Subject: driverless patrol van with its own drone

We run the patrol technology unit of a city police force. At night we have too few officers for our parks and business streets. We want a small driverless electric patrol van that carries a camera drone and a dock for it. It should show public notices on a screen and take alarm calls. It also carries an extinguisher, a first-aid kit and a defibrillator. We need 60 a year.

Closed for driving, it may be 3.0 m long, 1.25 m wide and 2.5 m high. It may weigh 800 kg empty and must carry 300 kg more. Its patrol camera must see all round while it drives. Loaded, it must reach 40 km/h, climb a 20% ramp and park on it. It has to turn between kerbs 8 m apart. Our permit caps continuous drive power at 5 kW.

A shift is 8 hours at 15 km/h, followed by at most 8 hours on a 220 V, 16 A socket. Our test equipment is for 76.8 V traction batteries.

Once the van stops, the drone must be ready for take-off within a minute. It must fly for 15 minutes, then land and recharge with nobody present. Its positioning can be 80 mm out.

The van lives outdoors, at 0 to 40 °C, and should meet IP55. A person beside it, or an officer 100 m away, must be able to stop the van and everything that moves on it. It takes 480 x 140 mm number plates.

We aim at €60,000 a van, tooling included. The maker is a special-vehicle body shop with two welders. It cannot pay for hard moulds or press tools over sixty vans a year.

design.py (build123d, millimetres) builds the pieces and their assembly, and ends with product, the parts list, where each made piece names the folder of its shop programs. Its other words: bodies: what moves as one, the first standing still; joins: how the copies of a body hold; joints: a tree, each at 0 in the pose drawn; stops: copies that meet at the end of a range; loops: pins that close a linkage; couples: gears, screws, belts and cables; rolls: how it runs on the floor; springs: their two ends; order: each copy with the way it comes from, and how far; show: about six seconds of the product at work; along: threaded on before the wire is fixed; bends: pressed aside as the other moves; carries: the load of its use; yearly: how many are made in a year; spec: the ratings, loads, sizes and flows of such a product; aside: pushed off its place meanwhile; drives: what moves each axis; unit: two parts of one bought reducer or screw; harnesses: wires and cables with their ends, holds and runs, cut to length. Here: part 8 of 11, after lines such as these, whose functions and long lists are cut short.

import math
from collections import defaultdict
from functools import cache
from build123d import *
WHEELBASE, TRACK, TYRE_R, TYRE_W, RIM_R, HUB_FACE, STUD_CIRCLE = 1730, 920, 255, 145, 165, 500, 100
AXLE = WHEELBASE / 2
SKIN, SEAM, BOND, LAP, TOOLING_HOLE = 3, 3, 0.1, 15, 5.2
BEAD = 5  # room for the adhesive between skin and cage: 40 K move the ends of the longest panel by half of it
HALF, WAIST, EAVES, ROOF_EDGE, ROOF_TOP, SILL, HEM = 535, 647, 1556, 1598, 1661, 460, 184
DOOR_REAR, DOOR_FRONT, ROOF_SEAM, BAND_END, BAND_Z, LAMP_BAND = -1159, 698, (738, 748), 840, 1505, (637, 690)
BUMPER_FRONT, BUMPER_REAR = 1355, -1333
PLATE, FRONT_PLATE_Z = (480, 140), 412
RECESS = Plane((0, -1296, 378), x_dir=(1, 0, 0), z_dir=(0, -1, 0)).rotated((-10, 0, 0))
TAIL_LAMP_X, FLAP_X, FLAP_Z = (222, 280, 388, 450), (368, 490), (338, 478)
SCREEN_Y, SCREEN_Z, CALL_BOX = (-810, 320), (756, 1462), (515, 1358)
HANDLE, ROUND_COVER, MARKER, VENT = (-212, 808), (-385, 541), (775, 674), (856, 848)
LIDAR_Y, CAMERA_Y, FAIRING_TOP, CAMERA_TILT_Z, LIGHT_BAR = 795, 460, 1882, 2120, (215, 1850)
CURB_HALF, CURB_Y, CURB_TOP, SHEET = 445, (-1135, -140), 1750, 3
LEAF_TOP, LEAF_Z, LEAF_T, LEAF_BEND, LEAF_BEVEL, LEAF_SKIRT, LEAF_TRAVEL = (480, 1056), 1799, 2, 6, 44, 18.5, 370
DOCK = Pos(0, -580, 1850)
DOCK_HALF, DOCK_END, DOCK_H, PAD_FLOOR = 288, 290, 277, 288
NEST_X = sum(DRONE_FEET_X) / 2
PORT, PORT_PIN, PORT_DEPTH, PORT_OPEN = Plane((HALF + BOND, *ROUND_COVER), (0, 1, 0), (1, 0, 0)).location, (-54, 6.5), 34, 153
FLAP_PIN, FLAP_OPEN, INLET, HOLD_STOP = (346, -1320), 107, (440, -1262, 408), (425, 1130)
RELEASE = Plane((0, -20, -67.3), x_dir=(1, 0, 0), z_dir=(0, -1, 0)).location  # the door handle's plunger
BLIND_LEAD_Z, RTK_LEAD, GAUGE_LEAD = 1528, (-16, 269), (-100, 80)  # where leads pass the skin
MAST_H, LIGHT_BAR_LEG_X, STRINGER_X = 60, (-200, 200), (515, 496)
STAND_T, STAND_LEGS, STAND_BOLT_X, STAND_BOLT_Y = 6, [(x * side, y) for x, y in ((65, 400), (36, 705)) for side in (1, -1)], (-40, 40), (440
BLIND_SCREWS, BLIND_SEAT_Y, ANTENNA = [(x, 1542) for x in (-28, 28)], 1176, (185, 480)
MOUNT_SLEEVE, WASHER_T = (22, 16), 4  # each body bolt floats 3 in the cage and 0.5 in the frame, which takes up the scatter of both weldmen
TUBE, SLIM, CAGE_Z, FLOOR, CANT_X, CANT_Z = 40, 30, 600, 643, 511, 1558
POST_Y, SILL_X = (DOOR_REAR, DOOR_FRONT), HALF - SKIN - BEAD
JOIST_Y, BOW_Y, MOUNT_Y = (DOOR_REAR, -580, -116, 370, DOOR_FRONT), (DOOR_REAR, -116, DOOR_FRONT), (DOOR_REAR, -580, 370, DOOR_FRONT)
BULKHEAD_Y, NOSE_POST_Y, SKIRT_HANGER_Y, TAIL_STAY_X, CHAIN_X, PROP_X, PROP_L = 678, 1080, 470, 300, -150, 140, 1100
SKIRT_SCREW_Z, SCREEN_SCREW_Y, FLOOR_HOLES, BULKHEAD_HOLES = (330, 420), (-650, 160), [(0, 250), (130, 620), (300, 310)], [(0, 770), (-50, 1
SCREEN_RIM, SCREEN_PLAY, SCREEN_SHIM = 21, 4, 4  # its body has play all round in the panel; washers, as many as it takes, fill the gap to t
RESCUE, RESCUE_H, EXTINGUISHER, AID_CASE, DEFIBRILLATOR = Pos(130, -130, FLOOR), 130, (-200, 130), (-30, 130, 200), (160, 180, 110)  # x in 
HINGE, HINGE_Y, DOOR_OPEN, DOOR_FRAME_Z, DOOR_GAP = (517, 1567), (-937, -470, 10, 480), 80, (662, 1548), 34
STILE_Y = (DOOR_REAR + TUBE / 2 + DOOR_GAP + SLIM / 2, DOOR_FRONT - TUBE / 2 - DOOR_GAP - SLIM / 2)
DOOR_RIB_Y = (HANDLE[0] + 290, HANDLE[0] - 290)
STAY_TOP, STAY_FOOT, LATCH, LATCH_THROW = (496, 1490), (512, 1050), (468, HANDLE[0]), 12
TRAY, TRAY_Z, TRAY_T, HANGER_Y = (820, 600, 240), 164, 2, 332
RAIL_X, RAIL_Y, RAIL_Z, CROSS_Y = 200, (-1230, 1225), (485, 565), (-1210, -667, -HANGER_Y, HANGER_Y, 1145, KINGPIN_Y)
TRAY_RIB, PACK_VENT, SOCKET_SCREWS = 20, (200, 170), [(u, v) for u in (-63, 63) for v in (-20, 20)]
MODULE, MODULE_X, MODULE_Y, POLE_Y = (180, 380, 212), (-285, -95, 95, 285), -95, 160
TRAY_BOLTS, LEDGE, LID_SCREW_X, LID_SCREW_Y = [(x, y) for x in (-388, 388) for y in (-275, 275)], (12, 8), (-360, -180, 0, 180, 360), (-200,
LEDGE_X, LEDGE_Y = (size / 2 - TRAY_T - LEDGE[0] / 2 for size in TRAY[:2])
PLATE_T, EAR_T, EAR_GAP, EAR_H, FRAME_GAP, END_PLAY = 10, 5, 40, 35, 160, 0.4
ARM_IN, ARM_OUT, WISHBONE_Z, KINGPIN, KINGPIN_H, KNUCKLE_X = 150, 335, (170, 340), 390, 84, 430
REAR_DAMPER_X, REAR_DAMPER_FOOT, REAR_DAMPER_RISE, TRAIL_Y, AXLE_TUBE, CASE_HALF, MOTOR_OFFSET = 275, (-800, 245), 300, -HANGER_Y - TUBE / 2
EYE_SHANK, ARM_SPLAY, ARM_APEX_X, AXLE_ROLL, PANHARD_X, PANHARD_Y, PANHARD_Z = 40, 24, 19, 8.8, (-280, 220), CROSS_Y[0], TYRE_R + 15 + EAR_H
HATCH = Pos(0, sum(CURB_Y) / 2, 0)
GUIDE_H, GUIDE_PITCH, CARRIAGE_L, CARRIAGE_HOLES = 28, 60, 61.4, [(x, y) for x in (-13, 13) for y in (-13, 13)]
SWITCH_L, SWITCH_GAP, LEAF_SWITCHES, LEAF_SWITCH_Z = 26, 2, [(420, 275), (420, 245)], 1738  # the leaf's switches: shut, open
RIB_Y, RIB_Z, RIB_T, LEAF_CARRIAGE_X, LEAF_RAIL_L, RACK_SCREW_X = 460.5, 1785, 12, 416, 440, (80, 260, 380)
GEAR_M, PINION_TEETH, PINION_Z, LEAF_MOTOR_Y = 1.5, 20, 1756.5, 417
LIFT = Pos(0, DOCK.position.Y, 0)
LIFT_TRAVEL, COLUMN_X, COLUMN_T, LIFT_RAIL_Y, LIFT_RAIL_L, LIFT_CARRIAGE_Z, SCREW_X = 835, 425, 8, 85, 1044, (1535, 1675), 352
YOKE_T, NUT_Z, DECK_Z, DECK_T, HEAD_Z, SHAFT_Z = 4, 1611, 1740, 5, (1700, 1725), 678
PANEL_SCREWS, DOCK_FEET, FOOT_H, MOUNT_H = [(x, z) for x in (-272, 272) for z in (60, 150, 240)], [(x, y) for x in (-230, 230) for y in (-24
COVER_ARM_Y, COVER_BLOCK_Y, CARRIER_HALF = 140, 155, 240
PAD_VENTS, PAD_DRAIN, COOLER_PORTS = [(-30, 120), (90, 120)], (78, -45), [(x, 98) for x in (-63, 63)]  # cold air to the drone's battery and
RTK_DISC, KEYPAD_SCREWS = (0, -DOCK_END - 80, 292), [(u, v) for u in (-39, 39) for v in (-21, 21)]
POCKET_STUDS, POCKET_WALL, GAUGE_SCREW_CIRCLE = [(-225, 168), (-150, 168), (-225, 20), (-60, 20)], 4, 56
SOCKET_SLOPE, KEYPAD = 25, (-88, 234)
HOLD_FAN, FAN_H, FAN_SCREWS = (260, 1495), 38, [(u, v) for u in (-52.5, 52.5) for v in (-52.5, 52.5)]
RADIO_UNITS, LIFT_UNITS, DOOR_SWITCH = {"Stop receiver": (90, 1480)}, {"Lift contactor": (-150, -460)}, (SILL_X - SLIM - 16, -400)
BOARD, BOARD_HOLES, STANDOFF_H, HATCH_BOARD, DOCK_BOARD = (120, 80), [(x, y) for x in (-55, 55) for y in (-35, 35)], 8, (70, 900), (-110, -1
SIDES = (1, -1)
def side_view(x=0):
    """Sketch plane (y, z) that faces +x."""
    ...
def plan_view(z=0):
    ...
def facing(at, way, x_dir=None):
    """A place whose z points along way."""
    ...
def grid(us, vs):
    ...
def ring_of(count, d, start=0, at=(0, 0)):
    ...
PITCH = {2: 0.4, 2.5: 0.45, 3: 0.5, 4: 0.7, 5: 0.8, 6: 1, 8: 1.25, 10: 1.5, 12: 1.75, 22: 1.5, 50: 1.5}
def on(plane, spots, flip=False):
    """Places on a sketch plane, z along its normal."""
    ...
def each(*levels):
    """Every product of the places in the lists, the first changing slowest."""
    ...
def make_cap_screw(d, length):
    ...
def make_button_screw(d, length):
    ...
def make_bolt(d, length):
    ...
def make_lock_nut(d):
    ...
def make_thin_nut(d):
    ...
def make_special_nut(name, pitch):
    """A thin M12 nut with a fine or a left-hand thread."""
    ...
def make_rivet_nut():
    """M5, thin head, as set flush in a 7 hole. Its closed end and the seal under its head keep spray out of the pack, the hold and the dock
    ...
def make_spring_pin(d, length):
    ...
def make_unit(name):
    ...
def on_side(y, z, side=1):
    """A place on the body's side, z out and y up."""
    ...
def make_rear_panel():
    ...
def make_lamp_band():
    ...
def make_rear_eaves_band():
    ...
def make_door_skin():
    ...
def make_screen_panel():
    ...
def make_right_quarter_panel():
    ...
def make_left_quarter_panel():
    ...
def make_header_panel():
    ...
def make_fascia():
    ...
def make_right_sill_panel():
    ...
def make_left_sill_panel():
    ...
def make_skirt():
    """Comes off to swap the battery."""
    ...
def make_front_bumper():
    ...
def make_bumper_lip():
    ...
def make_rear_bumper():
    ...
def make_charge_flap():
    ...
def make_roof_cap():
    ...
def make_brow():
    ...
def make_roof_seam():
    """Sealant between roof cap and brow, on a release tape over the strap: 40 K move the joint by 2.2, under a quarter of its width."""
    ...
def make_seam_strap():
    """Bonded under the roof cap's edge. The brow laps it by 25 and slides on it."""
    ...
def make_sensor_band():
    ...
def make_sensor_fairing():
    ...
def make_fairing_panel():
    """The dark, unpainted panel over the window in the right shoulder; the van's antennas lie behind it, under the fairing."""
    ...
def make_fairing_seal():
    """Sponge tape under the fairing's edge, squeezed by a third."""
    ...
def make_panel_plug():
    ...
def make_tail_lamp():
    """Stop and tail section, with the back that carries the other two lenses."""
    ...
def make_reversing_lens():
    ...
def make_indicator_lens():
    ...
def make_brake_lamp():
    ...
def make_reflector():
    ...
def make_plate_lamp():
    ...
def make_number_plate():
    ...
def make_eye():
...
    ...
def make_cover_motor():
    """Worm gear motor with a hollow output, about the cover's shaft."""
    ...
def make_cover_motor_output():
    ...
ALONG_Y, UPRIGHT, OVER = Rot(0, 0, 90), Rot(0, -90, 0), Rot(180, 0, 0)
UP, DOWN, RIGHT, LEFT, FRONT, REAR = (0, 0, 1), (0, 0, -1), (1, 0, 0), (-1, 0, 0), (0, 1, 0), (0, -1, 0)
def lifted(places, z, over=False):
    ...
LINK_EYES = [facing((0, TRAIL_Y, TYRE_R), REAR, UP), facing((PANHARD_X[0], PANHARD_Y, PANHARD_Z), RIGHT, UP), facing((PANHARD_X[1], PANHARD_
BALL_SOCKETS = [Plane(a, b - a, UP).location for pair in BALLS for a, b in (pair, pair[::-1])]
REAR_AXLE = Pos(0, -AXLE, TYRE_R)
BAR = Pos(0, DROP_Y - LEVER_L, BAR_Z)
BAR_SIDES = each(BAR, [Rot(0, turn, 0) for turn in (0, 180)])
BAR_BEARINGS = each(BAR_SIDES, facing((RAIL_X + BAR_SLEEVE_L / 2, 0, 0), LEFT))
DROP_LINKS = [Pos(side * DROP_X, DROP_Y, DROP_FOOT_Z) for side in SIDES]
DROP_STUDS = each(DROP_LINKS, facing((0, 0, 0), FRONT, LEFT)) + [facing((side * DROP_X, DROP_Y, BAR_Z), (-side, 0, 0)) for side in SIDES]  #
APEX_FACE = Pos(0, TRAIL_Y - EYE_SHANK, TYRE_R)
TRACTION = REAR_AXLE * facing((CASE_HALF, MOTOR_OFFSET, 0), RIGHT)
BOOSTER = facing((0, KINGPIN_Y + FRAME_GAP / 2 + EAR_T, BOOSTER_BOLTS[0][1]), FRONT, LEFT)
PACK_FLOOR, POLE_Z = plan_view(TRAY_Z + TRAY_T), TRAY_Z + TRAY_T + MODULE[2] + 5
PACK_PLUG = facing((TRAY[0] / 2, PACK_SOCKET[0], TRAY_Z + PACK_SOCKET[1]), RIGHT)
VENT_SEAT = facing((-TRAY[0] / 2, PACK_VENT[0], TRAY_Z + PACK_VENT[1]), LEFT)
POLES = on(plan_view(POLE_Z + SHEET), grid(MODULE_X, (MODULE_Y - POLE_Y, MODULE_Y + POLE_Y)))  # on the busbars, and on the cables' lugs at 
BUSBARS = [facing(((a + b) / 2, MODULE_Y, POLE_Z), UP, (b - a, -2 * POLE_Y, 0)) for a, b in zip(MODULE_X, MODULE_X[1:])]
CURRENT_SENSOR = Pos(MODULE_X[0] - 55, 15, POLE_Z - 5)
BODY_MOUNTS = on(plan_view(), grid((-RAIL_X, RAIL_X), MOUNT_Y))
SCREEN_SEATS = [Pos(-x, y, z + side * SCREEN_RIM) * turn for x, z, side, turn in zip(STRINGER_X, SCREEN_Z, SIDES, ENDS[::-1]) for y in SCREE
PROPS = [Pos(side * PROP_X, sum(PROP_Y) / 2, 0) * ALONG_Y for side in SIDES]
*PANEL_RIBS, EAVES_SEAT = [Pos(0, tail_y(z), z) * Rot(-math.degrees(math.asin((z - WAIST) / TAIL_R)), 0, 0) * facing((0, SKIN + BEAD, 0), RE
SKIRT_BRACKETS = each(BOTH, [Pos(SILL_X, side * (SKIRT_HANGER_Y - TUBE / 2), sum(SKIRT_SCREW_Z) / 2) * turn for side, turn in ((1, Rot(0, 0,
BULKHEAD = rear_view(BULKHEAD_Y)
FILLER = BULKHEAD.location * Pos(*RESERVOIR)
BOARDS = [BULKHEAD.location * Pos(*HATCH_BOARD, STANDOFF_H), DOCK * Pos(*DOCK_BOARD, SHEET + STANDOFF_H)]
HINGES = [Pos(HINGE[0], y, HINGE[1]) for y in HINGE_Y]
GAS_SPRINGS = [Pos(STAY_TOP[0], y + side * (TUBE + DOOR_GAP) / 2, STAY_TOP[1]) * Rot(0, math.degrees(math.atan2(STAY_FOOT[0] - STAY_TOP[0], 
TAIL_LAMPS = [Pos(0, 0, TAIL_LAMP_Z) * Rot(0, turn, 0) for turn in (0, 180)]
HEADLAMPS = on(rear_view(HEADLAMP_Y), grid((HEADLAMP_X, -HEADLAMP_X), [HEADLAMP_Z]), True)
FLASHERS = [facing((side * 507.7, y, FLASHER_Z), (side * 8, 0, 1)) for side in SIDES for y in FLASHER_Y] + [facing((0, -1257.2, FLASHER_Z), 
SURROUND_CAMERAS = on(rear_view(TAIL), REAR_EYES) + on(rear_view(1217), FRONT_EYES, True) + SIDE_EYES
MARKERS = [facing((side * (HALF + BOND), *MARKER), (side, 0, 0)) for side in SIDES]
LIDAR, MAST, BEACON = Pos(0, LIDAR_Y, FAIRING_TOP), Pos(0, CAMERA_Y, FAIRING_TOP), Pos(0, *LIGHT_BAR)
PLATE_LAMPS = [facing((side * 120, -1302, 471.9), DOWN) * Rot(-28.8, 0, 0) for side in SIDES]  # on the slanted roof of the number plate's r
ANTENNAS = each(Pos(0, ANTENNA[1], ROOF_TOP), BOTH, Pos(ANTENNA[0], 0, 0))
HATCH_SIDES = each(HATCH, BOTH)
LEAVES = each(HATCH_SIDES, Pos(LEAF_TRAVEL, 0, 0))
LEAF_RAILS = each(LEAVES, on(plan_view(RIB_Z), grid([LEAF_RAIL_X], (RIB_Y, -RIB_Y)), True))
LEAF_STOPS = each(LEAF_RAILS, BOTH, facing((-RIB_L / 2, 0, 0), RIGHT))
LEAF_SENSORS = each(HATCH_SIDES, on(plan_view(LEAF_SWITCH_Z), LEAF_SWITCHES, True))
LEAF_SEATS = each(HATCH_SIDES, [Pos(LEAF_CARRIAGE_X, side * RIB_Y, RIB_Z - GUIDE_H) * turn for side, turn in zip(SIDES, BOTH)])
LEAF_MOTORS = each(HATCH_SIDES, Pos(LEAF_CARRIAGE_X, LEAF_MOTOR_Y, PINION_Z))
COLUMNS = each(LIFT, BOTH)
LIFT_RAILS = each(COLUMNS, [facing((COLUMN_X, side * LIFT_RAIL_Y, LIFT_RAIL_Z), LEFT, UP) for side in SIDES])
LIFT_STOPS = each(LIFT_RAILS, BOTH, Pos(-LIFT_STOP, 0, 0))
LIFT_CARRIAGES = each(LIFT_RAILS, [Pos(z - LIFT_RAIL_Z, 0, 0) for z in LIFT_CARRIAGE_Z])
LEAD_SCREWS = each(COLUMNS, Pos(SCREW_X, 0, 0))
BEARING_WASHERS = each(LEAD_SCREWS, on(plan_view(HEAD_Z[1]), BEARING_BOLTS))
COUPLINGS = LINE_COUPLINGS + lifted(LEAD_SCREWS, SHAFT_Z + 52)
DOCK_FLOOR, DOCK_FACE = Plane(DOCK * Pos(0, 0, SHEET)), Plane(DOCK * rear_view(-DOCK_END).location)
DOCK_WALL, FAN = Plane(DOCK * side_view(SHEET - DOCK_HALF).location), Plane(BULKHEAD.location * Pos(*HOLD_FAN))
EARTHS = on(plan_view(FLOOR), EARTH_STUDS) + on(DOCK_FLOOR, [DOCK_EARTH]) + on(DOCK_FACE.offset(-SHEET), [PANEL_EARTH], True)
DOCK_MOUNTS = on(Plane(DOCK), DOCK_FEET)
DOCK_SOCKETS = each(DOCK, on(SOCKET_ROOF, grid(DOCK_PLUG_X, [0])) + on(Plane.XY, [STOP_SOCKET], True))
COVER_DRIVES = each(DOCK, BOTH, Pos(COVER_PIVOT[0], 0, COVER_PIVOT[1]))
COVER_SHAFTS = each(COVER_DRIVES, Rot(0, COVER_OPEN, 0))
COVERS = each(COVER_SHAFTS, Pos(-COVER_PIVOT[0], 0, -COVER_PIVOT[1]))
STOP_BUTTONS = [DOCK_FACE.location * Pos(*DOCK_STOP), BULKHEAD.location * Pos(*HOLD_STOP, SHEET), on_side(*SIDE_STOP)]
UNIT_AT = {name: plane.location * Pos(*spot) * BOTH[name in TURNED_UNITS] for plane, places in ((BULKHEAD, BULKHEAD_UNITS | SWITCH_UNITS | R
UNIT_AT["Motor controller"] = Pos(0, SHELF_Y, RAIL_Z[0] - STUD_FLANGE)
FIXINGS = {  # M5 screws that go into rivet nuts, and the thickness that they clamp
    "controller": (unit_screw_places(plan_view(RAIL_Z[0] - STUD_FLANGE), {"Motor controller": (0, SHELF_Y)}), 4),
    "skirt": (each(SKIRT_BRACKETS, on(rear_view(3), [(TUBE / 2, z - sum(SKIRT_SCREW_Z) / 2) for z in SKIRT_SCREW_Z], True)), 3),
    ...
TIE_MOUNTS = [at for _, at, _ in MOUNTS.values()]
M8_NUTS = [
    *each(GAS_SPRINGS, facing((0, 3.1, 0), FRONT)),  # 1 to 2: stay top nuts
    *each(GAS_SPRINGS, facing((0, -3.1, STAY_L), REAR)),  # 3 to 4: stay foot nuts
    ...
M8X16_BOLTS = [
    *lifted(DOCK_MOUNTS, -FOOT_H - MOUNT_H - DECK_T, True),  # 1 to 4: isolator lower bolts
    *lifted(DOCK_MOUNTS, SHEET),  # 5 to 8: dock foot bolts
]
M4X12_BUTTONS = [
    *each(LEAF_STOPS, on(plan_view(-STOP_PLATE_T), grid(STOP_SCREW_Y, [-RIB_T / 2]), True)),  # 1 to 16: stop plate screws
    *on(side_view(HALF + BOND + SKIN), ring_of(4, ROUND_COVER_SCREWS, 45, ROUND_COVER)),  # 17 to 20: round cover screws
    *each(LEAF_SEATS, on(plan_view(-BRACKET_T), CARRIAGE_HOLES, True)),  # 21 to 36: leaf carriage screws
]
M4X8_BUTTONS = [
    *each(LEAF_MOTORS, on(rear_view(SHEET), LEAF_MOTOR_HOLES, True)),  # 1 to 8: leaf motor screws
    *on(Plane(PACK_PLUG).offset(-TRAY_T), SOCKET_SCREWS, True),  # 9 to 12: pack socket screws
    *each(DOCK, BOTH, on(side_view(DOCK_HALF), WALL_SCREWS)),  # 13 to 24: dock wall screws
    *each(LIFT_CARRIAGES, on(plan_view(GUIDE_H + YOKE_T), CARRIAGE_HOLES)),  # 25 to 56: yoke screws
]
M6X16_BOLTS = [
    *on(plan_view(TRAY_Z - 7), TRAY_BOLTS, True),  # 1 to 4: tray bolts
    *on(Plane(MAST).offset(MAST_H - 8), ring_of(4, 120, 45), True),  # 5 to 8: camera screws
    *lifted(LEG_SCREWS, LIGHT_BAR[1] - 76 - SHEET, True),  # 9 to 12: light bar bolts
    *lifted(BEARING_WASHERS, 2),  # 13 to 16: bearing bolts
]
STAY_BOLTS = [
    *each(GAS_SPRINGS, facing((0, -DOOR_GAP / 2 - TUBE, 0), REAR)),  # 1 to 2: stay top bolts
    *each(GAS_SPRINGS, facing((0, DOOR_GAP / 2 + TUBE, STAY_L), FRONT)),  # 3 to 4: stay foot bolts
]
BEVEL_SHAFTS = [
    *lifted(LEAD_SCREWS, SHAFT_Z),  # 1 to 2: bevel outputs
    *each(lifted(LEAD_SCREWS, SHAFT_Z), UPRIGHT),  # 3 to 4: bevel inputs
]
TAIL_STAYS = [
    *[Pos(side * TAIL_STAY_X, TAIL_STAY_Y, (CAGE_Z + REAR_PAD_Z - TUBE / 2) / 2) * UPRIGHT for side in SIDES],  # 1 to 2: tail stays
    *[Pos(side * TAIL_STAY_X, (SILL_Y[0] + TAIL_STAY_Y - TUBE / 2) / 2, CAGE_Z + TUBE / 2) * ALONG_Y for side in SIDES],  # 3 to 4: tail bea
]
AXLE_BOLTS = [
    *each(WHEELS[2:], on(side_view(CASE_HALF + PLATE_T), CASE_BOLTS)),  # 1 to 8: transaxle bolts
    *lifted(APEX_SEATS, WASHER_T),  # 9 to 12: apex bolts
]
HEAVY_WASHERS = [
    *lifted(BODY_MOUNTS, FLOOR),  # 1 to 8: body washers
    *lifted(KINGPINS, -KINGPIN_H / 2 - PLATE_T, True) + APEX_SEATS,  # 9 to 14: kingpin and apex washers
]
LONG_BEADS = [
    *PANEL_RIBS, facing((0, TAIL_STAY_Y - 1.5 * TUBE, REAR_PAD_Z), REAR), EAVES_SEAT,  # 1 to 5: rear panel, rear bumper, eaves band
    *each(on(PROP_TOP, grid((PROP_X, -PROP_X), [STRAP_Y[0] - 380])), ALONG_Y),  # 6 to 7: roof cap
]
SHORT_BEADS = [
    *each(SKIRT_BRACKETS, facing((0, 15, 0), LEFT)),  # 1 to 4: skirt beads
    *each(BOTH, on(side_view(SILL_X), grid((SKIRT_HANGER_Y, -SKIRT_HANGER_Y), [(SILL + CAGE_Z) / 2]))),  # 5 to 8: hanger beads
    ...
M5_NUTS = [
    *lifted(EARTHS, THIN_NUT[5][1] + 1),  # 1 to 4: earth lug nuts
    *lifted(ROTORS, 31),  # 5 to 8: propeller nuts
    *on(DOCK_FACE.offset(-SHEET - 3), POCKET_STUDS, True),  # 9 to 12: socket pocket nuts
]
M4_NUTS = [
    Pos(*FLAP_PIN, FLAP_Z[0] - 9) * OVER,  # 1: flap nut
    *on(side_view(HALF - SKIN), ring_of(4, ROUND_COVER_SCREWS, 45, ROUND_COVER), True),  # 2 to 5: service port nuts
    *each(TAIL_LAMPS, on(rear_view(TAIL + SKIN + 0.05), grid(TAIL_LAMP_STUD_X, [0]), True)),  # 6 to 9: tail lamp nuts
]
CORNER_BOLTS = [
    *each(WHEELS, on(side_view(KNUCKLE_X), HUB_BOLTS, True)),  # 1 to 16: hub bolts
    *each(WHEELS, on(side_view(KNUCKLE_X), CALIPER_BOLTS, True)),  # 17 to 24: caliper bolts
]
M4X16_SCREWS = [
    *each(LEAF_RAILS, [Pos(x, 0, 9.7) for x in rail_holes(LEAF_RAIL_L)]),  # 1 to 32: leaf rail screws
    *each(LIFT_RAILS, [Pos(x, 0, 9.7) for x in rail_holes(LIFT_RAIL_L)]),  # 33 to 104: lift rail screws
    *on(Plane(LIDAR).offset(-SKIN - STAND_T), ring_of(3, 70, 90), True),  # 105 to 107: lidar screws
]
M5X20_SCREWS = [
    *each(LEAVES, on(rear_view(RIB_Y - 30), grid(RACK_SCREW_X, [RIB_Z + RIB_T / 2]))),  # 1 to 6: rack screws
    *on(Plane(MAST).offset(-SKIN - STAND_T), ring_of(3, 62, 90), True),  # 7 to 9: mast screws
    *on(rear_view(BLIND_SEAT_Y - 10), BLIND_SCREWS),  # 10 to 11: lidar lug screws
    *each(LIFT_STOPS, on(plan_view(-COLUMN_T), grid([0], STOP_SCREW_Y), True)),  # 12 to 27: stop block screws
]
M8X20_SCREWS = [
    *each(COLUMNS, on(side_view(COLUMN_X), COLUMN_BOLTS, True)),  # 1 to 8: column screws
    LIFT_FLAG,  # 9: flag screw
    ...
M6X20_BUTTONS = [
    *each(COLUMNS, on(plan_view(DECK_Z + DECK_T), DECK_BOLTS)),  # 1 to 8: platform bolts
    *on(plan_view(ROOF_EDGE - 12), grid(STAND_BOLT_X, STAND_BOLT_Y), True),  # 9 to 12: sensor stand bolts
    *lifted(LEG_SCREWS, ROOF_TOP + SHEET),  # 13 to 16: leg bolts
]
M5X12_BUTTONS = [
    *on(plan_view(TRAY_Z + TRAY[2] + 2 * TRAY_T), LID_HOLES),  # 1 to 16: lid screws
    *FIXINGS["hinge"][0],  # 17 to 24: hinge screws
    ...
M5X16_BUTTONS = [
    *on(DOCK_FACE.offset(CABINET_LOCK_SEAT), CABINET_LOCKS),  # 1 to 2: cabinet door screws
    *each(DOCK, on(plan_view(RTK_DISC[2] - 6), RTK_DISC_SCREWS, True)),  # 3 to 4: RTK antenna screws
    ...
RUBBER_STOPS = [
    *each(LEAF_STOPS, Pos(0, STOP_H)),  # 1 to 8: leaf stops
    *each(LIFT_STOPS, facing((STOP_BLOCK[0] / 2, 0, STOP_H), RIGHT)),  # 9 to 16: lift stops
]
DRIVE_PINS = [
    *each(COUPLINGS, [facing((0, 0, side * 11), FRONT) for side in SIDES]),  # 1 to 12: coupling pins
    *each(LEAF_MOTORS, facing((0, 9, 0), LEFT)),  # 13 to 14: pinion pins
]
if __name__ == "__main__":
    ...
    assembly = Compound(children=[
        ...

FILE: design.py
        *[at * make_special_nut("left-hand nut", PITCH[12]) for at in each(BALL_SOCKETS[1::2], facing((30, 0, -4), RIGHT))],  # Outer tie rod nut
        BOOSTER * make_brake_unit(),  # Brake unit-1
        # Rear axle
        *[at * make_axle_tube() for at in each(WHEELS[2:], Pos((KNUCKLE_X + CASE_HALF + PLATE_T) / 2, 0, 0))],  # Axle tube
        *[at * make_axle_flange() for at in WHEELS[2:]],  # Axle flange
        *[at * make_trailing_arm() for at in each(WHEELS[2:], Pos(ARM_APEX_X + ARM_RUN / 2 * math.tan(math.radians(ARM_SPLAY)), (AXLE_TUBE + ARM_RUN) / 2, 0) * Rot(0, 0, ARM_SPLAY - 90))],  # Trailing arm
        APEX_FACE * make_apex_plate(),  # Apex plate-1
        *[at * make_arm_end_plate() for at in each(WHEELS[2:], Pos(0, AXLE_TUBE / 2 + ARM_RUN + PLATE_T, 0))],  # Arm end plate
        REAR_AXLE * Pos(PANHARD_X[0], -(AXLE_TUBE + PANHARD_ARM_L) / 2, 0) * ALONG_Y * make_panhard_arm(),  # Panhard arm-1
        BAR * make_anti_roll_bar(),  # Anti-roll bar-1
        *[at * make_anti_roll_lever() for at in BAR_SIDES],  # Anti-roll lever
        *[at * make_bar_bush() for at in BAR_BEARINGS],  # Bar bush
        *[at * make_drop_link() for at in DROP_LINKS],  # Drop link
        *[at * make_drop_link_stud() for at in DROP_STUDS],  # Drop link stud
        LINK_EYES[1] * Pos(0, 0, EYE_SHANK) * make_panhard_rod(),  # Panhard rod-1
        *[at * make_link_eye() for at in LINK_EYES],  # Link eye
        *[at * make_eye_ball() for at in LINK_EYES],  # Link ball
        REAR_AXLE * make_transaxle_case(),  # Transaxle case-1
        *[at * make_half_shaft() for at in WHEELS[2:]],  # Half shaft
        REAR_AXLE * Pos(0, MOTOR_OFFSET, 0) * make_input_pinion(),  # Input pinion-1
        *[at * make_bolt(10, 30) for at in AXLE_BOLTS],  # Transaxle bolt, thread lock
        TRACTION * make_traction_stator(),  # Traction stator-1
        TRACTION * make_traction_rotor(),  # Traction rotor-1
        # Wheels and brakes
        *[at * make_hub_housing() for at in WHEELS],  # Hub housing
        *[at * make_hub() for at in WHEELS],  # Hub
        *[at * make_bolt(10, 25) for at in CORNER_BOLTS],  # Hub bolt, thread lock
        *[at * make_brake_disc() for at in WHEELS],  # Brake disc
        *[at * make_caliper() for at in WHEELS],  # Caliper
        *[at * make_wheel() for at in WHEELS],  # Wheel
        *[at * make_tyre() for at in WHEELS],  # Tyre
        *[at * make_wheel_nut() for at in each(WHEELS, on(side_view(HUB_FACE + 9), ring_of(4, STUD_CIRCLE)))],  # Wheel nut
        # Traction battery
        Pos(0, 0, TRAY_Z) * make_battery_tray(),  # Battery tray-1
        Pos(0, 0, TRAY_Z + TRAY[2] + 2 * TRAY_T) * OVER * make_battery_lid(),  # Battery lid-1
        *[at * make_clinch_nut() for at in on(PACK_FLOOR, TRAY_BOLTS)],  # Clinch nut
        *[at * make_tray_washer() for at in on(plan_view(TRAY_Z - 5), TRAY_BOLTS, True) + lifted(SCREEN_SEATS, SCREEN_SHIM + TUBE) + SCREEN_SEATS + lifted(SCREEN_SEATS, SCREEN_SHIM / 2) + BEARING_WASHERS],  # Tray washer
        *[at * make_bolt(6, 16) for at in M6X16_BOLTS],  # Bolt M6x16, thread lock
        *[at * make_long_ledge() for at in each(BOTH, Pos(0, LEDGE_Y, TRAY_Z + TRAY[2] - LEDGE[1] / 2))],  # Long ledge
        *[at * make_short_ledge() for at in each(BOTH, Pos(LEDGE_X, 0, TRAY_Z + TRAY[2] - LEDGE[1] / 2) * ALONG_Y)],  # Short ledge
        *[at * make_button_screw(5, 12) for at in M5X12_BUTTONS],  # Button screw M5x12, nylon patch
        *[at * make_battery_module() for at in on(PACK_FLOOR, grid(MODULE_X, [MODULE_Y]))],  # Battery module
        *[at * make_busbar() for at in BUSBARS],  # Busbar
        CURRENT_SENSOR * make_current_sensor(),  # Current sensor-1
        *[at * make_pole_screw() for at in POLES],  # Pole screw
        UNIT_AT["Contactor box"] * make_unit("Contactor box"),  # Contactor box-1
        UNIT_AT["Battery manager"] * make_unit("Battery manager"),  # Battery manager-1
        PACK_PLUG * make_pack_socket(),  # Pack socket-1
        *[at * make_tray_rib() for at in [Pos(x, 0, TRAY_Z - TRAY_RIB / 2) * ALONG_Y for x in MODULE_X]],  # Tray rib
        Pos(0, 0, TRAY_Z + TRAY[2]) * make_lid_gasket(),  # Lid gasket-1
        VENT_SEAT * make_pack_vent(),  # Pack vent-1
        # Cage
        *[at * make_body_mount() for at in lifted(BODY_MOUNTS, RAIL_Z[1])],  # Body mount
        *[at * make_heavy_washer() for at in HEAVY_WASHERS],  # Heavy washer
        *[at * make_bolt(10, 180) for at in lifted(BODY_MOUNTS, FLOOR + WASHER_T)],  # Body bolt
        *[at * make_sill() for at in [Pos(side * (SILL_X - TUBE / 2), sum(SILL_Y) / 2, CAGE_Z + TUBE / 2) * ALONG_Y for side in SIDES]],  # Sill
        *[at * make_joist() for at in [Pos(0, y, CAGE_Z + TUBE / 2) for y in JOIST_Y]],  # Joist
        Location() * make_floor(),  # Floor-1
        *[at * make_joist_sleeve() for at in lifted(BODY_MOUNTS, CAGE_Z)],  # Joist sleeve
        *[at * make_post() for at in each([Pos(0, y, 0) for y in POST_Y], BOTH)],  # Post

        Pos(CANT_X - TUBE / 2, sum(CANT_Y) / 2, CANT_Z + TUBE / 2) * ALONG_Y * make_right_cant_rail(),  # Right cant rail-1
        Pos(TUBE / 2 - CANT_X, sum(CANT_Y) / 2, CANT_Z + TUBE / 2) * ALONG_Y * make_left_cant_rail(),  # Left cant rail-1
        *[at * make_roof_bow() for at in [Pos(0, y, CANT_Z + TUBE / 2) for y in BOW_Y]],  # Roof bow
        *[at * make_roof_prop() for at in lifted(PROPS, (ROOF_EDGE + ROOF_TOP - SKIN - BEAD) / 2)],  # Roof prop
        Pos(0, (SILL_Y[1] + NOSE_STAY_Y + TUBE / 2) / 2, CAGE_Z + TUBE / 2) * ALONG_Y * make_nose_beam(),  # Nose beam-1
        Pos(0, (SILL_Y[1] + NOSE_POST_Y + TUBE / 2) / 2, CANT_Z + TUBE / 2) * ALONG_Y * make_brow_beam(),  # Brow beam-1
        *[at * make_upright() for at in each(on(plan_view((CANT_Z + CAGE_Z + TUBE) / 2), [(0, NOSE_POST_Y), (CHAIN_X, DOOR_REAR)]), UPRIGHT)],  # Upright
        Location() * make_header_former(),  # Header former-1
        *[at * make_nose_stay() for at in [Pos(0, NOSE_STAY_Y, (CAGE_Z + FRONT_PLATE_Z - TUBE / 2) / 2) * UPRIGHT, Pos(0, NOSE_STAY_Y + TUBE, FRONT_PLATE_Z)]],  # Nose stay
        *[at * make_tail_stay() for at in TAIL_STAYS],  # Tail stay
        Pos(0, TAIL_STAY_Y - TUBE, REAR_PAD_Z) * make_rear_bumper_pad(),  # Rear bumper pad-1
        *[at * make_skirt_hanger() for at in each(BOTH, on(plan_view(CAGE_Z - 150), grid([SILL_X - TUBE / 2], (SKIRT_HANGER_Y, -SKIRT_HANGER_Y))), UPRIGHT)],  # Skirt hanger
        *[at * make_screen_stringer() for at in [Pos(-x, sum(POST_Y) / 2, z + side * (SCREEN_RIM - SCREEN_SHIM - SLIM / 2)) * ALONG_Y for x, z, side in zip(STRINGER_X, SCREEN_Z, SIDES)]],  # Screen stringer
        Location() * make_bulkhead(),  # Bulkhead-1
        *[at * make_wheel_house() for at in on(plan_view(CAGE_Z), grid((415, -415), (AXLE, -AXLE)))],  # Wheel house
        *[at * make_wheel_house_beam() for at in [Pos(side * 470, SILL_Y[1] + HOUSE_BEAM_L / 2, CAGE_Z + TUBE / 2) * ALONG_Y for side in SIDES]],  # Wheel house beam
        *[at * make_lift_bearer() for at in [Pos(side * (COLUMN_X + COLUMN_T + 6), 0, 0) for side in SIDES]],  # Lift bearer
        *[at * make_lift_foot() for at in COLUMNS],  # Lift foot
        *[at * make_grommet(50) for at in on(plan_view(FLOOR - SHEET), FLOOR_HOLES) + on(BULKHEAD.offset(-SHEET), BULKHEAD_HOLES)],  # Grommet
        *[at * make_grommet(20) for at in [Pos(0, LIGHT_BAR[0], ROOF_TOP - SKIN), DOCK * facing((DOCK_HALF - SHEET, *GAUGE_LEAD), RIGHT), FILLER * Pos(0, 0, -SHEET)]],  # Small grommet
        *[at * make_tie_mount() for at in TIE_MOUNTS],  # Tie mount
        RESCUE * make_rescue_rack(),  # Rescue rack-1
        RESCUE * Pos(EXTINGUISHER[0], 0) * make_extinguisher(),  # Extinguisher-1
        RESCUE * Pos(AID_CASE[0], 0) * make_first_aid_case(),  # First aid case-1
        RESCUE * Pos(DEFIBRILLATOR[0], 0) * make_defibrillator(),  # Defibrillator-1
        # Skin
        Location() * make_rear_panel(),  # Rear panel-1
        Location() * make_lamp_band(),  # Lamp band-1
        Location() * make_rear_eaves_band(),  # Rear eaves band-1
        Location() * make_tail_former(),  # Tail former-1
        Location() * make_screen_panel(),  # Screen panel-1
        Location() * make_right_quarter_panel(),  # Right quarter panel-1
        Location() * make_left_quarter_panel(),  # Left quarter panel-1
        Location() * make_header_panel(),  # Header panel-1
        Location() * make_fascia(),  # Fascia-1
        Location() * make_right_sill_panel(),  # Right sill panel-1
        Location() * make_left_sill_panel(),  # Left sill panel-1
        *[at * make_skirt() for at in BOTH],  # Skirt
        *[at * make_skirt_bracket() for at in SKIRT_BRACKETS],  # Skirt bracket
        Location() * make_front_bumper(),  # Front bumper-1
        Location() * make_bumper_lip(),  # Bumper lip-1
        Location() * make_tow_cap(),  # Tow cap-1
        Location() * make_rear_bumper(),  # Rear bumper-1
        Location() * make_charge_pocket(),  # Charge pocket-1
        Location() * make_charge_flap(),  # Charge flap-1
        Pos(*FLAP_PIN, sum(FLAP_Z) / 2) * make_flap_hinge(),  # Flap hinge-1
        Pos(*FLAP_PIN, FLAP_Z[1] + 9) * make_flap_bolt(),  # Flap bolt-1
        *[at * make_lock_nut(4) for at in M4_NUTS],  # Lock nut M4
        *[at * make_flap_washer() for at in [Pos(*FLAP_PIN, z) for z in (FLAP_Z[0] - 3, FLAP_Z[1] + 1)]],  # Flap washer
        facing(INLET, REAR) * make_charge_inlet(),  # Charge inlet-1
        *[at * make_inlet_nut() for at in lifted(facing(INLET, REAR), -3, True)],  # Inlet nut
        Location() * make_roof_cap(),  # Roof cap-1
        Location() * make_brow(),  # Brow-1
        Location() * make_sensor_band(),  # Sensor band-1
        Location() * make_band_former(),  # Band former-1
        Location() * make_sensor_fairing(),  # Sensor fairing-1
        make_fairing_panel(),  # Fairing panel-1
        Location() * make_fairing_doubler(),  # Fairing doubler-1
        Location() * make_fairing_seal(),  # Fairing seal-1
        *[at * make_sensor_seat() for at in lifted([LIDAR, MAST * BOTH[1]], -SKIN)],  # Sensor seat
        *[at * make_stand_leg() for at in each(on(plan_view((FAIRING_TOP - SKIN + ROOF_EDGE) / 2), STAND_LEGS), UPRIGHT)],  # Stand leg
        Location() * make_stand_base(),  # Stand base-1
        *[at * make_stand_bearer() for at in [Pos(0, y, ROOF_EDGE) for y in STAND_BOLT_Y]],  # Stand bearer
        Location() * make_camera_bar(),  # Camera bar-1
        *[at * make_lidar_lug() for at in [Pos(x, BLIND_SEAT_Y, z) for x, z in BLIND_SCREWS]],  # Lidar lug
        *[at * make_roof_antenna() for at in ANTENNAS],  # Roof antenna
        *[at * make_roof_doubler() for at in each(Pos(0, LIGHT_BAR[0], ROOF_TOP - SKIN - SHEET), BOTH, Pos(LIGHT_BAR_LEG_X[1], 0, 0))],  # Roof doubler
        *[at * make_rear_panel_rib() for at in lifted(PANEL_RIBS, -SLIM / 2)],  # Rear panel rib
        Location() * make_bumper_former(),  # Bumper former-1
        Location() * make_bumper_bow(),  # Bumper bow-1
        *[at * make_post_bead() for at in [Pos(0, POST_Y[0] - 11, 0), Pos(0, POST_Y[1] + 11, 0)] + [Pos(0, y + aside, 0) * BOTH[1] for y, aside in grid(POST_Y, (-11, 11))]],  # Post bead
        *[at * make_sill_bead() for at in [Pos(0, 0, CAGE_Z + TUBE / 2) * Rot(0, turn, 0) for turn in (0, 180)]],  # Sill bead
        *[at * make_bead(20, 110) for at in SHORT_BEADS],  # Short bead
        *[at * make_bead(12, CANT_Y[1] - CANT_Y[0]) for at in [Pos(side * (CANT_X - 6), sum(CANT_Y) / 2, ROOF_EDGE) for side in SIDES]],  # Eaves bead
        *[at * make_bead(750, 16) for at in LONG_BEADS],  # Long bead
        Location() * make_bow_bead(),  # Bow bead-1
        Location() * make_eaves_seal(),  # Eaves seal-1
        Location() * make_roof_seam(),  # Roof seam-1
        Location() * make_seam_strap(),  # Seam strap-1
        # Lamps, sensors and trim
        Location() * make_panel_plug(),  # Panel plug-1
        *[at * make_tail_lamp() for at in TAIL_LAMPS],  # Tail lamp
        *[at * make_reversing_lens() for at in TAIL_LAMPS],  # Reversing lens
        *[at * make_indicator_lens() for at in TAIL_LAMPS],  # Indicator lens
        Location() * make_brake_lamp(),  # Brake lamp-1
        RECESS.location * Pos(0, -84) * make_reflector(),  # Reflector-1
        *[at * make_plate_lamp() for at in PLATE_LAMPS],  # Plate lamp
        *[at * make_number_plate() for at in [RECESS.location * Pos(0, 4), facing((0, BUMPER_FRONT + BOND, FRONT_PLATE_Z), FRONT)]],  # Number plate
        *[at * make_eye() for at in SURROUND_CAMERAS],  # Surround camera
        Location() * make_right_lamp_bezel(),  # Right lamp bezel-1
        Location() * make_left_lamp_bezel(),  # Left lamp bezel-1
        *[at * make_headlamp() for at in HEADLAMPS],  # Headlamp
        Location() * make_front_sign(),  # Front sign-1
        Location() * make_screen(),  # Screen-1
        *[at * make_cap_screw(6, 55) for at in lifted(SCREEN_SEATS, SCREEN_SHIM + TUBE + 2)],  # Screen screw
        on_side(*CALL_BOX, -1) * make_call_box(),  # Call box-1
        PORT * make_port_flange(),  # Port flange-1
        PORT * make_port_lid(),  # Port lid-1
        *[at * make_rub_strip() for at in [facing((side * (HALF + BOND), sum(POST_Y) / 2, MARKER[1]), (side, 0, 0)) for side in SIDES]],  # Rub strip
        *[at * make_rub_strip_end() for at in MARKERS],  # Rub strip end
        *[at * make_side_marker() for at in lifted(MARKERS, 2)],  # Side marker
        *[at * make_flasher() for at in FLASHERS],  # Flasher
        Location() * make_blind_spot_lidar(),  # Blind spot lidar-1
        LIDAR * make_lidar(),  # Lidar-1
        LIDAR * Pos(0, 0, 72) * make_lidar_shade(),  # Lidar shade-1
        MAST * make_camera_mast(),  # Camera mast-1
        MAST * Pos(0, 0, MAST_H) * make_camera_base(),  # Camera base-1
        Pos(0, CAMERA_Y, CAMERA_TILT_Z) * make_camera_fork(),  # Camera fork-1
        Pos(0, CAMERA_Y, CAMERA_TILT_Z) * make_camera_head(),  # Camera head-1
        Pos(0, CAMERA_Y, CAMERA_TILT_Z) * make_camera_window(),  # Camera window-1
        BEACON * make_light_bar(),  # Light bar-1
        BEACON * make_beacon_lens(),  # Red beacon lens-1
        BEACON * BOTH[1] * make_beacon_lens(),  # Blue beacon lens-1
        *[at * make_light_bar_leg() for at in each(Pos(0, LIGHT_BAR[0], ROOF_TOP), BOTH, Pos(LIGHT_BAR_LEG_X[1], 0, 0))],  # Light bar leg
        # Side door
        Location() * make_door_skin(),  # Door skin-1
        Location() * make_door_bead(),  # Door bead-1
        *[at * make_door_rib() for at in [Pos(0, y, 0) for y in DOOR_RIB_Y]],  # Door rib
        *[at * make_door_stile() for at in [Pos(0, y, 0) for y in STILE_Y]],  # Door stile
        *[at * make_door_rail() for at in DOOR_RAILS],  # Door rail
        Pos(*LATCH, LATCH_TOP + 3) * make_striker(),  # Striker-1
        on_side(*HANDLE) * make_door_handle(),  # Door handle-1
        on_side(*HANDLE) * make_handle_paddle(),  # Handle paddle-1
        on_side(*HANDLE) * RELEASE * make_release_rod(),  # Release rod-1
        Location() * make_door_seal(),  # Door seal-1
        *[at * make_hinge_leaf() for at in HINGES],  # Hinge leaf
        *[at * make_hinge_strap() for at in HINGES],  # Hinge strap
        *[at * make_drip_rail() for at in each(Pos(0, (DOOR_REAR + ROOF_SEAM[0]) / 2), BOTH, Pos(CANT_X + BOND, 0))],  # Drip rail
        *[at * make_gas_spring_tube() for at in GAS_SPRINGS],  # Gas spring tube
        *[at * make_gas_spring_rod() for at in GAS_SPRINGS],  # Gas spring rod
        *[at * make_crush_sleeve() for at in each(GAS_SPRINGS, facing((0, -DOOR_GAP / 2, 0), REAR)) + each(GAS_SPRINGS, facing((0, DOOR_GAP / 2, STAY_L), FRONT)) + lifted(SCREEN_SEATS, SCREEN_SHIM)],  # Crush sleeve
        *[at * make_bolt(8, 70) for at in STAY_BOLTS],  # Stay bolt
        *[at * make_lock_nut(8) for at in M8_NUTS],  # Lock nut M8
        Pos(*LATCH, FLOOR) * make_latch_body(),  # Latch body-1
        Pos(*LATCH, FLOOR) * make_latch_bolt(),  # Latch bolt-1
        # Electrics in the hold
        UNIT_AT["Driving computer"] * make_unit("Driving computer"),  # Driving computer-1
        UNIT_AT["Router"] * make_unit("Router"),  # Router-1
        UNIT_AT["Screen player"] * make_unit("Screen player"),  # Screen player-1
        UNIT_AT["Vehicle controller"] * make_unit("Vehicle controller"),  # Vehicle controller-1
        UNIT_AT["Fuse box"] * make_unit("Fuse box"),  # Fuse box-1
        UNIT_AT["Converter"] * make_unit("Converter"),  # Converter-1
        UNIT_AT["Mains inverter"] * make_unit("Mains inverter"),  # Mains inverter-1
        UNIT_AT["Charger"] * make_unit("Charger"),  # Charger-1
        UNIT_AT["Auxiliary battery"] * make_unit("Auxiliary battery"),  # Auxiliary battery-1
        UNIT_AT["Safety relay"] * make_unit("Safety relay"),  # Safety relay-1
        UNIT_AT["Stop receiver"] * make_unit("Stop receiver"),  # Stop receiver-1
        UNIT_AT["Lift contactor"] * make_unit("Lift contactor"),  # Lift contactor-1
        Pos(*DOOR_SWITCH, FLOOR) * make_door_switch(),  # Door switch-1
        BULKHEAD.location * make_stop_panel(),  # Stop panel-1
        FILLER * make_fluid_reservoir(),  # Fluid reservoir-1
        *[at * make_fan_nut() for at in on(FAN.offset(-SHEET), FAN_SCREWS, True)],  # Fan nut
        UNIT_AT["Master switch"] * make_master_switch(),  # Master switch-1
        FAN.location * make_hold_fan(),  # Hold fan-1
        *[at * make_cap_screw(4, 50) for at in on(FAN.offset(FAN_H), FAN_SCREWS)],  # Fan screw
        *[at * make_motion_board() for at in BOARDS],  # Motion board
        *[at * make_standoff() for at in each(BOARDS, on(plan_view(-STANDOFF_H), BOARD_HOLES))],  # Standoff
        *[at * make_stop_base() for at in STOP_BUTTONS],  # Stop base
        *[at * make_panel_nut() for at in lifted(STOP_BUTTONS[:2], -SHEET, True) + lifted(DOCK_SOCKETS[:3], -POCKET_WALL, True) + lifted(DOCK_SOCKETS[3], -SHEET, True) + lifted(VENT_SEAT, -TRAY_T, True) + lifted(STOP_BUTTONS[2], -SKIN - 0.05, True)],  # Panel nut M22
        *[at * make_stop_button() for at in STOP_BUTTONS],  # Stop button
        *[at * make_clinch_stud() for at in lifted(EARTHS + on(DOCK_FACE.offset(-SHEET), POCKET_STUDS, True), -SHEET)],  # Clinch stud M5
        *[at * make_thin_nut(5) for at in EARTHS],  # Earth stud nut
        *[at * make_lock_nut(5) for at in M5_NUTS],  # Lock nut M5
        *[at * make_rivet_nut() for at in [at for places, flange in FIXINGS.values() for at in lifted(places, -flange)]],  # Rivet nut
        # Roof hatch
        *[at * make_curb_end() for at in HATCH_SIDES],  # Curb end
        *[at * make_curb_side() for at in HATCH_SIDES],  # Curb side
        *[at * make_curb_strip() for at in HATCH_SIDES],  # Curb strip
        HATCH * make_curb_seal(),  # Curb seal-1
        HATCH * make_curb_fillet(),  # Curb fillet-1
        *[at * make_carriage_seat() for at in LEAF_SEATS],  # Carriage seat
        *[at * make_carriage_leg() for at in LEAF_SEATS],  # Carriage leg
        *[at * make_roof_leaf() for at in LEAVES],  # Roof leaf
        *[at * make_leaf_rib() for at in each(LEAVES, [Pos(LEAF_RAIL_X, side * RIB_Y, RIB_Z + RIB_T / 2) for side in SIDES])],  # Leaf rib
        *[at * make_leaf_seal() for at in LEAVES],  # Leaf seal
        *[at * make_profile_rail(LEAF_RAIL_L) for at in LEAF_RAILS],  # Leaf rail
        *[at * make_carriage() for at in lifted(LEAF_SEATS, GUIDE_H, True)],  # Leaf carriage
        *[at * make_cap_screw(4, 16) for at in M4X16_SCREWS],  # Cap screw M4x16
        *[at * make_stop_plate() for at in LEAF_STOPS],  # Stop plate

        *[at * make_button_screw(4, 12) for at in M4X12_BUTTONS],  # Button screw M4x12, thread lock
        *[at * make_rubber_stop() for at in RUBBER_STOPS],  # Rubber stop
        *[at * make_switch_plate() for at in HATCH_SIDES],  # Switch plate
        *[at * make_leaf_flag() for at in each(LEAVES, [Pos(x - back, y) for (x, y), back in zip(LEAF_SWITCHES, (0, LEAF_TRAVEL))])],  # Leaf flag
        *[at * make_leaf_rack() for at in each(LEAF_MOTORS, Pos(0, RIB_Y - 25 - LEAF_MOTOR_Y, GEAR_M * PINION_TEETH / 2))],  # Leaf rack
        *[at * make_cap_screw(5, 20) for at in M5X20_SCREWS],  # Cap screw M5x20
        *[at * make_leaf_motor_plate() for at in LEAF_MOTORS],  # Leaf motor plate
        *[at * make_leaf_motor() for at in LEAF_MOTORS],  # Leaf motor
        *[at * make_leaf_motor_shaft() for at in LEAF_MOTORS],  # Leaf motor shaft
        *[at * make_button_screw(4, 8) for at in M4X8_BUTTONS],  # Button screw M4x8, thread lock
        *[at * make_leaf_pinion() for at in each(LEAF_MOTORS, facing((0, 23, 0), REAR))],  # Leaf pinion
        # Lift
        *[at * make_lift_column() for at in COLUMNS],  # Lift column
        *[at * make_cap_screw(8, 20) for at in M8X20_SCREWS],  # Cap screw M8x20, thread lock
        *[at * make_profile_rail(LIFT_RAIL_L) for at in LIFT_RAILS],  # Lift rail
        *[at * make_carriage() for at in LIFT_CARRIAGES],  # Lift carriage
        *[at * make_stop_block() for at in LIFT_STOPS],  # Stop block
        *[at * make_proximity_switch() for at in each(COLUMNS[1], on(side_view(COLUMN_X + COLUMN_T), grid([LIFT_SENSOR_Y], LIFT_SENSOR_Z))) + LEAF_SENSORS],  # Proximity switch
        *[at * make_lift_yoke() for at in COLUMNS],  # Lift yoke
        LIFT * make_lift_platform(),  # Lift platform-1
        *[at * make_button_screw(6, 20) for at in M6X20_BUTTONS],  # Button screw M6x20, thread lock
        *[at * make_screw_head_block() for at in lifted(LEAD_SCREWS, HEAD_Z[1])],  # Screw head block
        *[at * make_bearing_outer() for at in lifted(LEAD_SCREWS, HEAD_Z[1] - 8)],  # Bearing outer
        *[at * make_bearing_inner() for at in lifted(LEAD_SCREWS, HEAD_Z[1] - 8)],  # Bearing inner
        LEAD_SCREWS[0] * make_lead_screw(),  # Lead screw-1
        LEAD_SCREWS[1] * make_lead_screw(),  # Left-hand lead screw-1
        LEAD_SCREWS[0] * Pos(0, 0, NUT_Z) * make_lead_nut(),  # Lead nut-1
        LEAD_SCREWS[1] * Pos(0, 0, NUT_Z) * make_lead_nut(),  # Left-hand lead nut-1
        *[at * make_bevel_box() for at in lifted(LEAD_SCREWS, SHAFT_Z)],  # Bevel box
        *[at * make_bevel_shaft() for at in BEVEL_SHAFTS],  # Bevel shaft
        LIFT * Pos(0, 0, SHAFT_Z) * make_lift_motor(),  # Lift motor-1
        LIFT * Pos(0, 0, SHAFT_Z) * make_lift_motor_shaft(),  # Lift motor shaft-1
        *[at * make_line_shaft() for at in lifted(COLUMNS, SHAFT_Z)],  # Line shaft
        *[at * make_coupling() for at in COUPLINGS],  # Coupling
        *[at * make_spring_pin(3, 20) for at in DRIVE_PINS],  # Drive pin
        # Dock
        *[at * make_isolator() for at in lifted(DOCK_MOUNTS, -FOOT_H - MOUNT_H)],  # Isolator
        *[at * make_bolt(8, 16) for at in M8X16_BOLTS],  # Bolt M8x16, thread lock
        *[at * make_dock_foot() for at in each(DOCK, BOTH, Pos(0, DOCK_FEET[1][1], -FOOT_H))],  # Dock foot
        DOCK * make_dock_tub(),  # Dock tub-1
        DOCK * make_dock_service_panel(),  # Dock service panel-1
        DOCK * BOTH[1] * make_dock_front_panel(),  # Dock front panel-1
        *[at * make_dock_grille() for at in each(DOCK, [Pos(DOCK_HALF - SHEET - 2, 0, 0), Pos(SHEET - DOCK_HALF, 0, 0)])],  # Dock grille
        DOCK * make_window_frame(),  # Window frame-1
        DOCK * make_dock_window(),  # Dock window-1
        DOCK * make_cabinet_seal(),  # Cabinet seal-1
        *[at * make_button_screw(5, 16) for at in M5X16_BUTTONS],  # Button screw M5x16
        DOCK * make_breaker_box(),  # Breaker box-1
        DOCK * make_surge_protector(),  # Surge protector-1
        DOCK * make_socket_pocket(),  # Socket pocket-1
        DOCK_SOCKETS[0] * make_mains_socket(),  # Mains socket-1
        DOCK_SOCKETS[1] * make_network_socket(),  # Network socket-1
        *[at * make_dock_socket() for at in DOCK_SOCKETS[2:]],  # Dock socket
        DOCK_SOCKETS[2] * Pos(0, 0, 10) * make_socket_cap(),  # Socket cap-1
        DOCK_SOCKETS[0] * Pos(0, 0, 10) * make_power_plug(),  # Power plug-1
        DOCK_SOCKETS[1] * Pos(0, 0, 10) * make_data_plug(),  # Data plug-1
        DOCK_FACE.location * Pos(*KEYPAD) * make_dock_keypad(),  # Dock keypad-1
        DOCK * make_rtk_bracket(),  # RTK bracket-1
        DOCK * Pos(RTK_DISC) * make_rtk_antenna(),  # RTK antenna-1
        DOCK * make_landing_pad(),  # Landing pad-1
        *[at * make_pad_seal() for at in each(DOCK, BOTH)],  # Pad seal
        *[at * make_cover_lip() for at in COVERS],  # Cover lip
        *[at * make_side_seal() for at in each(DOCK, BOTH)],  # Side seal
        DOCK * Pos(NEST_X, 0, PAD_FLOOR - SKIN - BOND) * make_charging_coil(),  # Charging coil-1
        DOCK * Pos(*PAD_DRAIN, PAD_FLOOR - 0.5) * OVER * make_pad_drain(),  # Pad drain-1
        UNIT_AT["Dock cooler"] * make_dock_cooler(),  # Dock cooler-1
        UNIT_AT["Dock cooler"] * make_cooler_shroud(),  # Cooler shroud-1
        DOCK * make_air_duct(),  # Air duct-1
        UNIT_AT["Dock fuse block"] * make_unit("Dock fuse block"),  # Dock fuse block-1
        UNIT_AT["Dock supply"] * make_unit("Dock supply"),  # Dock supply-1
        UNIT_AT["Dock battery"] * make_unit("Dock battery"),  # Dock battery-1
        UNIT_AT["Dock computer"] * make_unit("Dock computer"),  # Dock computer-1
        *[at * make_cover_motor() for at in COVER_DRIVES],  # Cover motor
        *[at * make_cover_motor_output() for at in COVER_SHAFTS],  # Cover motor output
        *[at * make_cover_bearing_block() for at in each(COVER_DRIVES, [Pos(0, side * COVER_BLOCK_Y, 0) for side in SIDES])],  # Cover bearing block
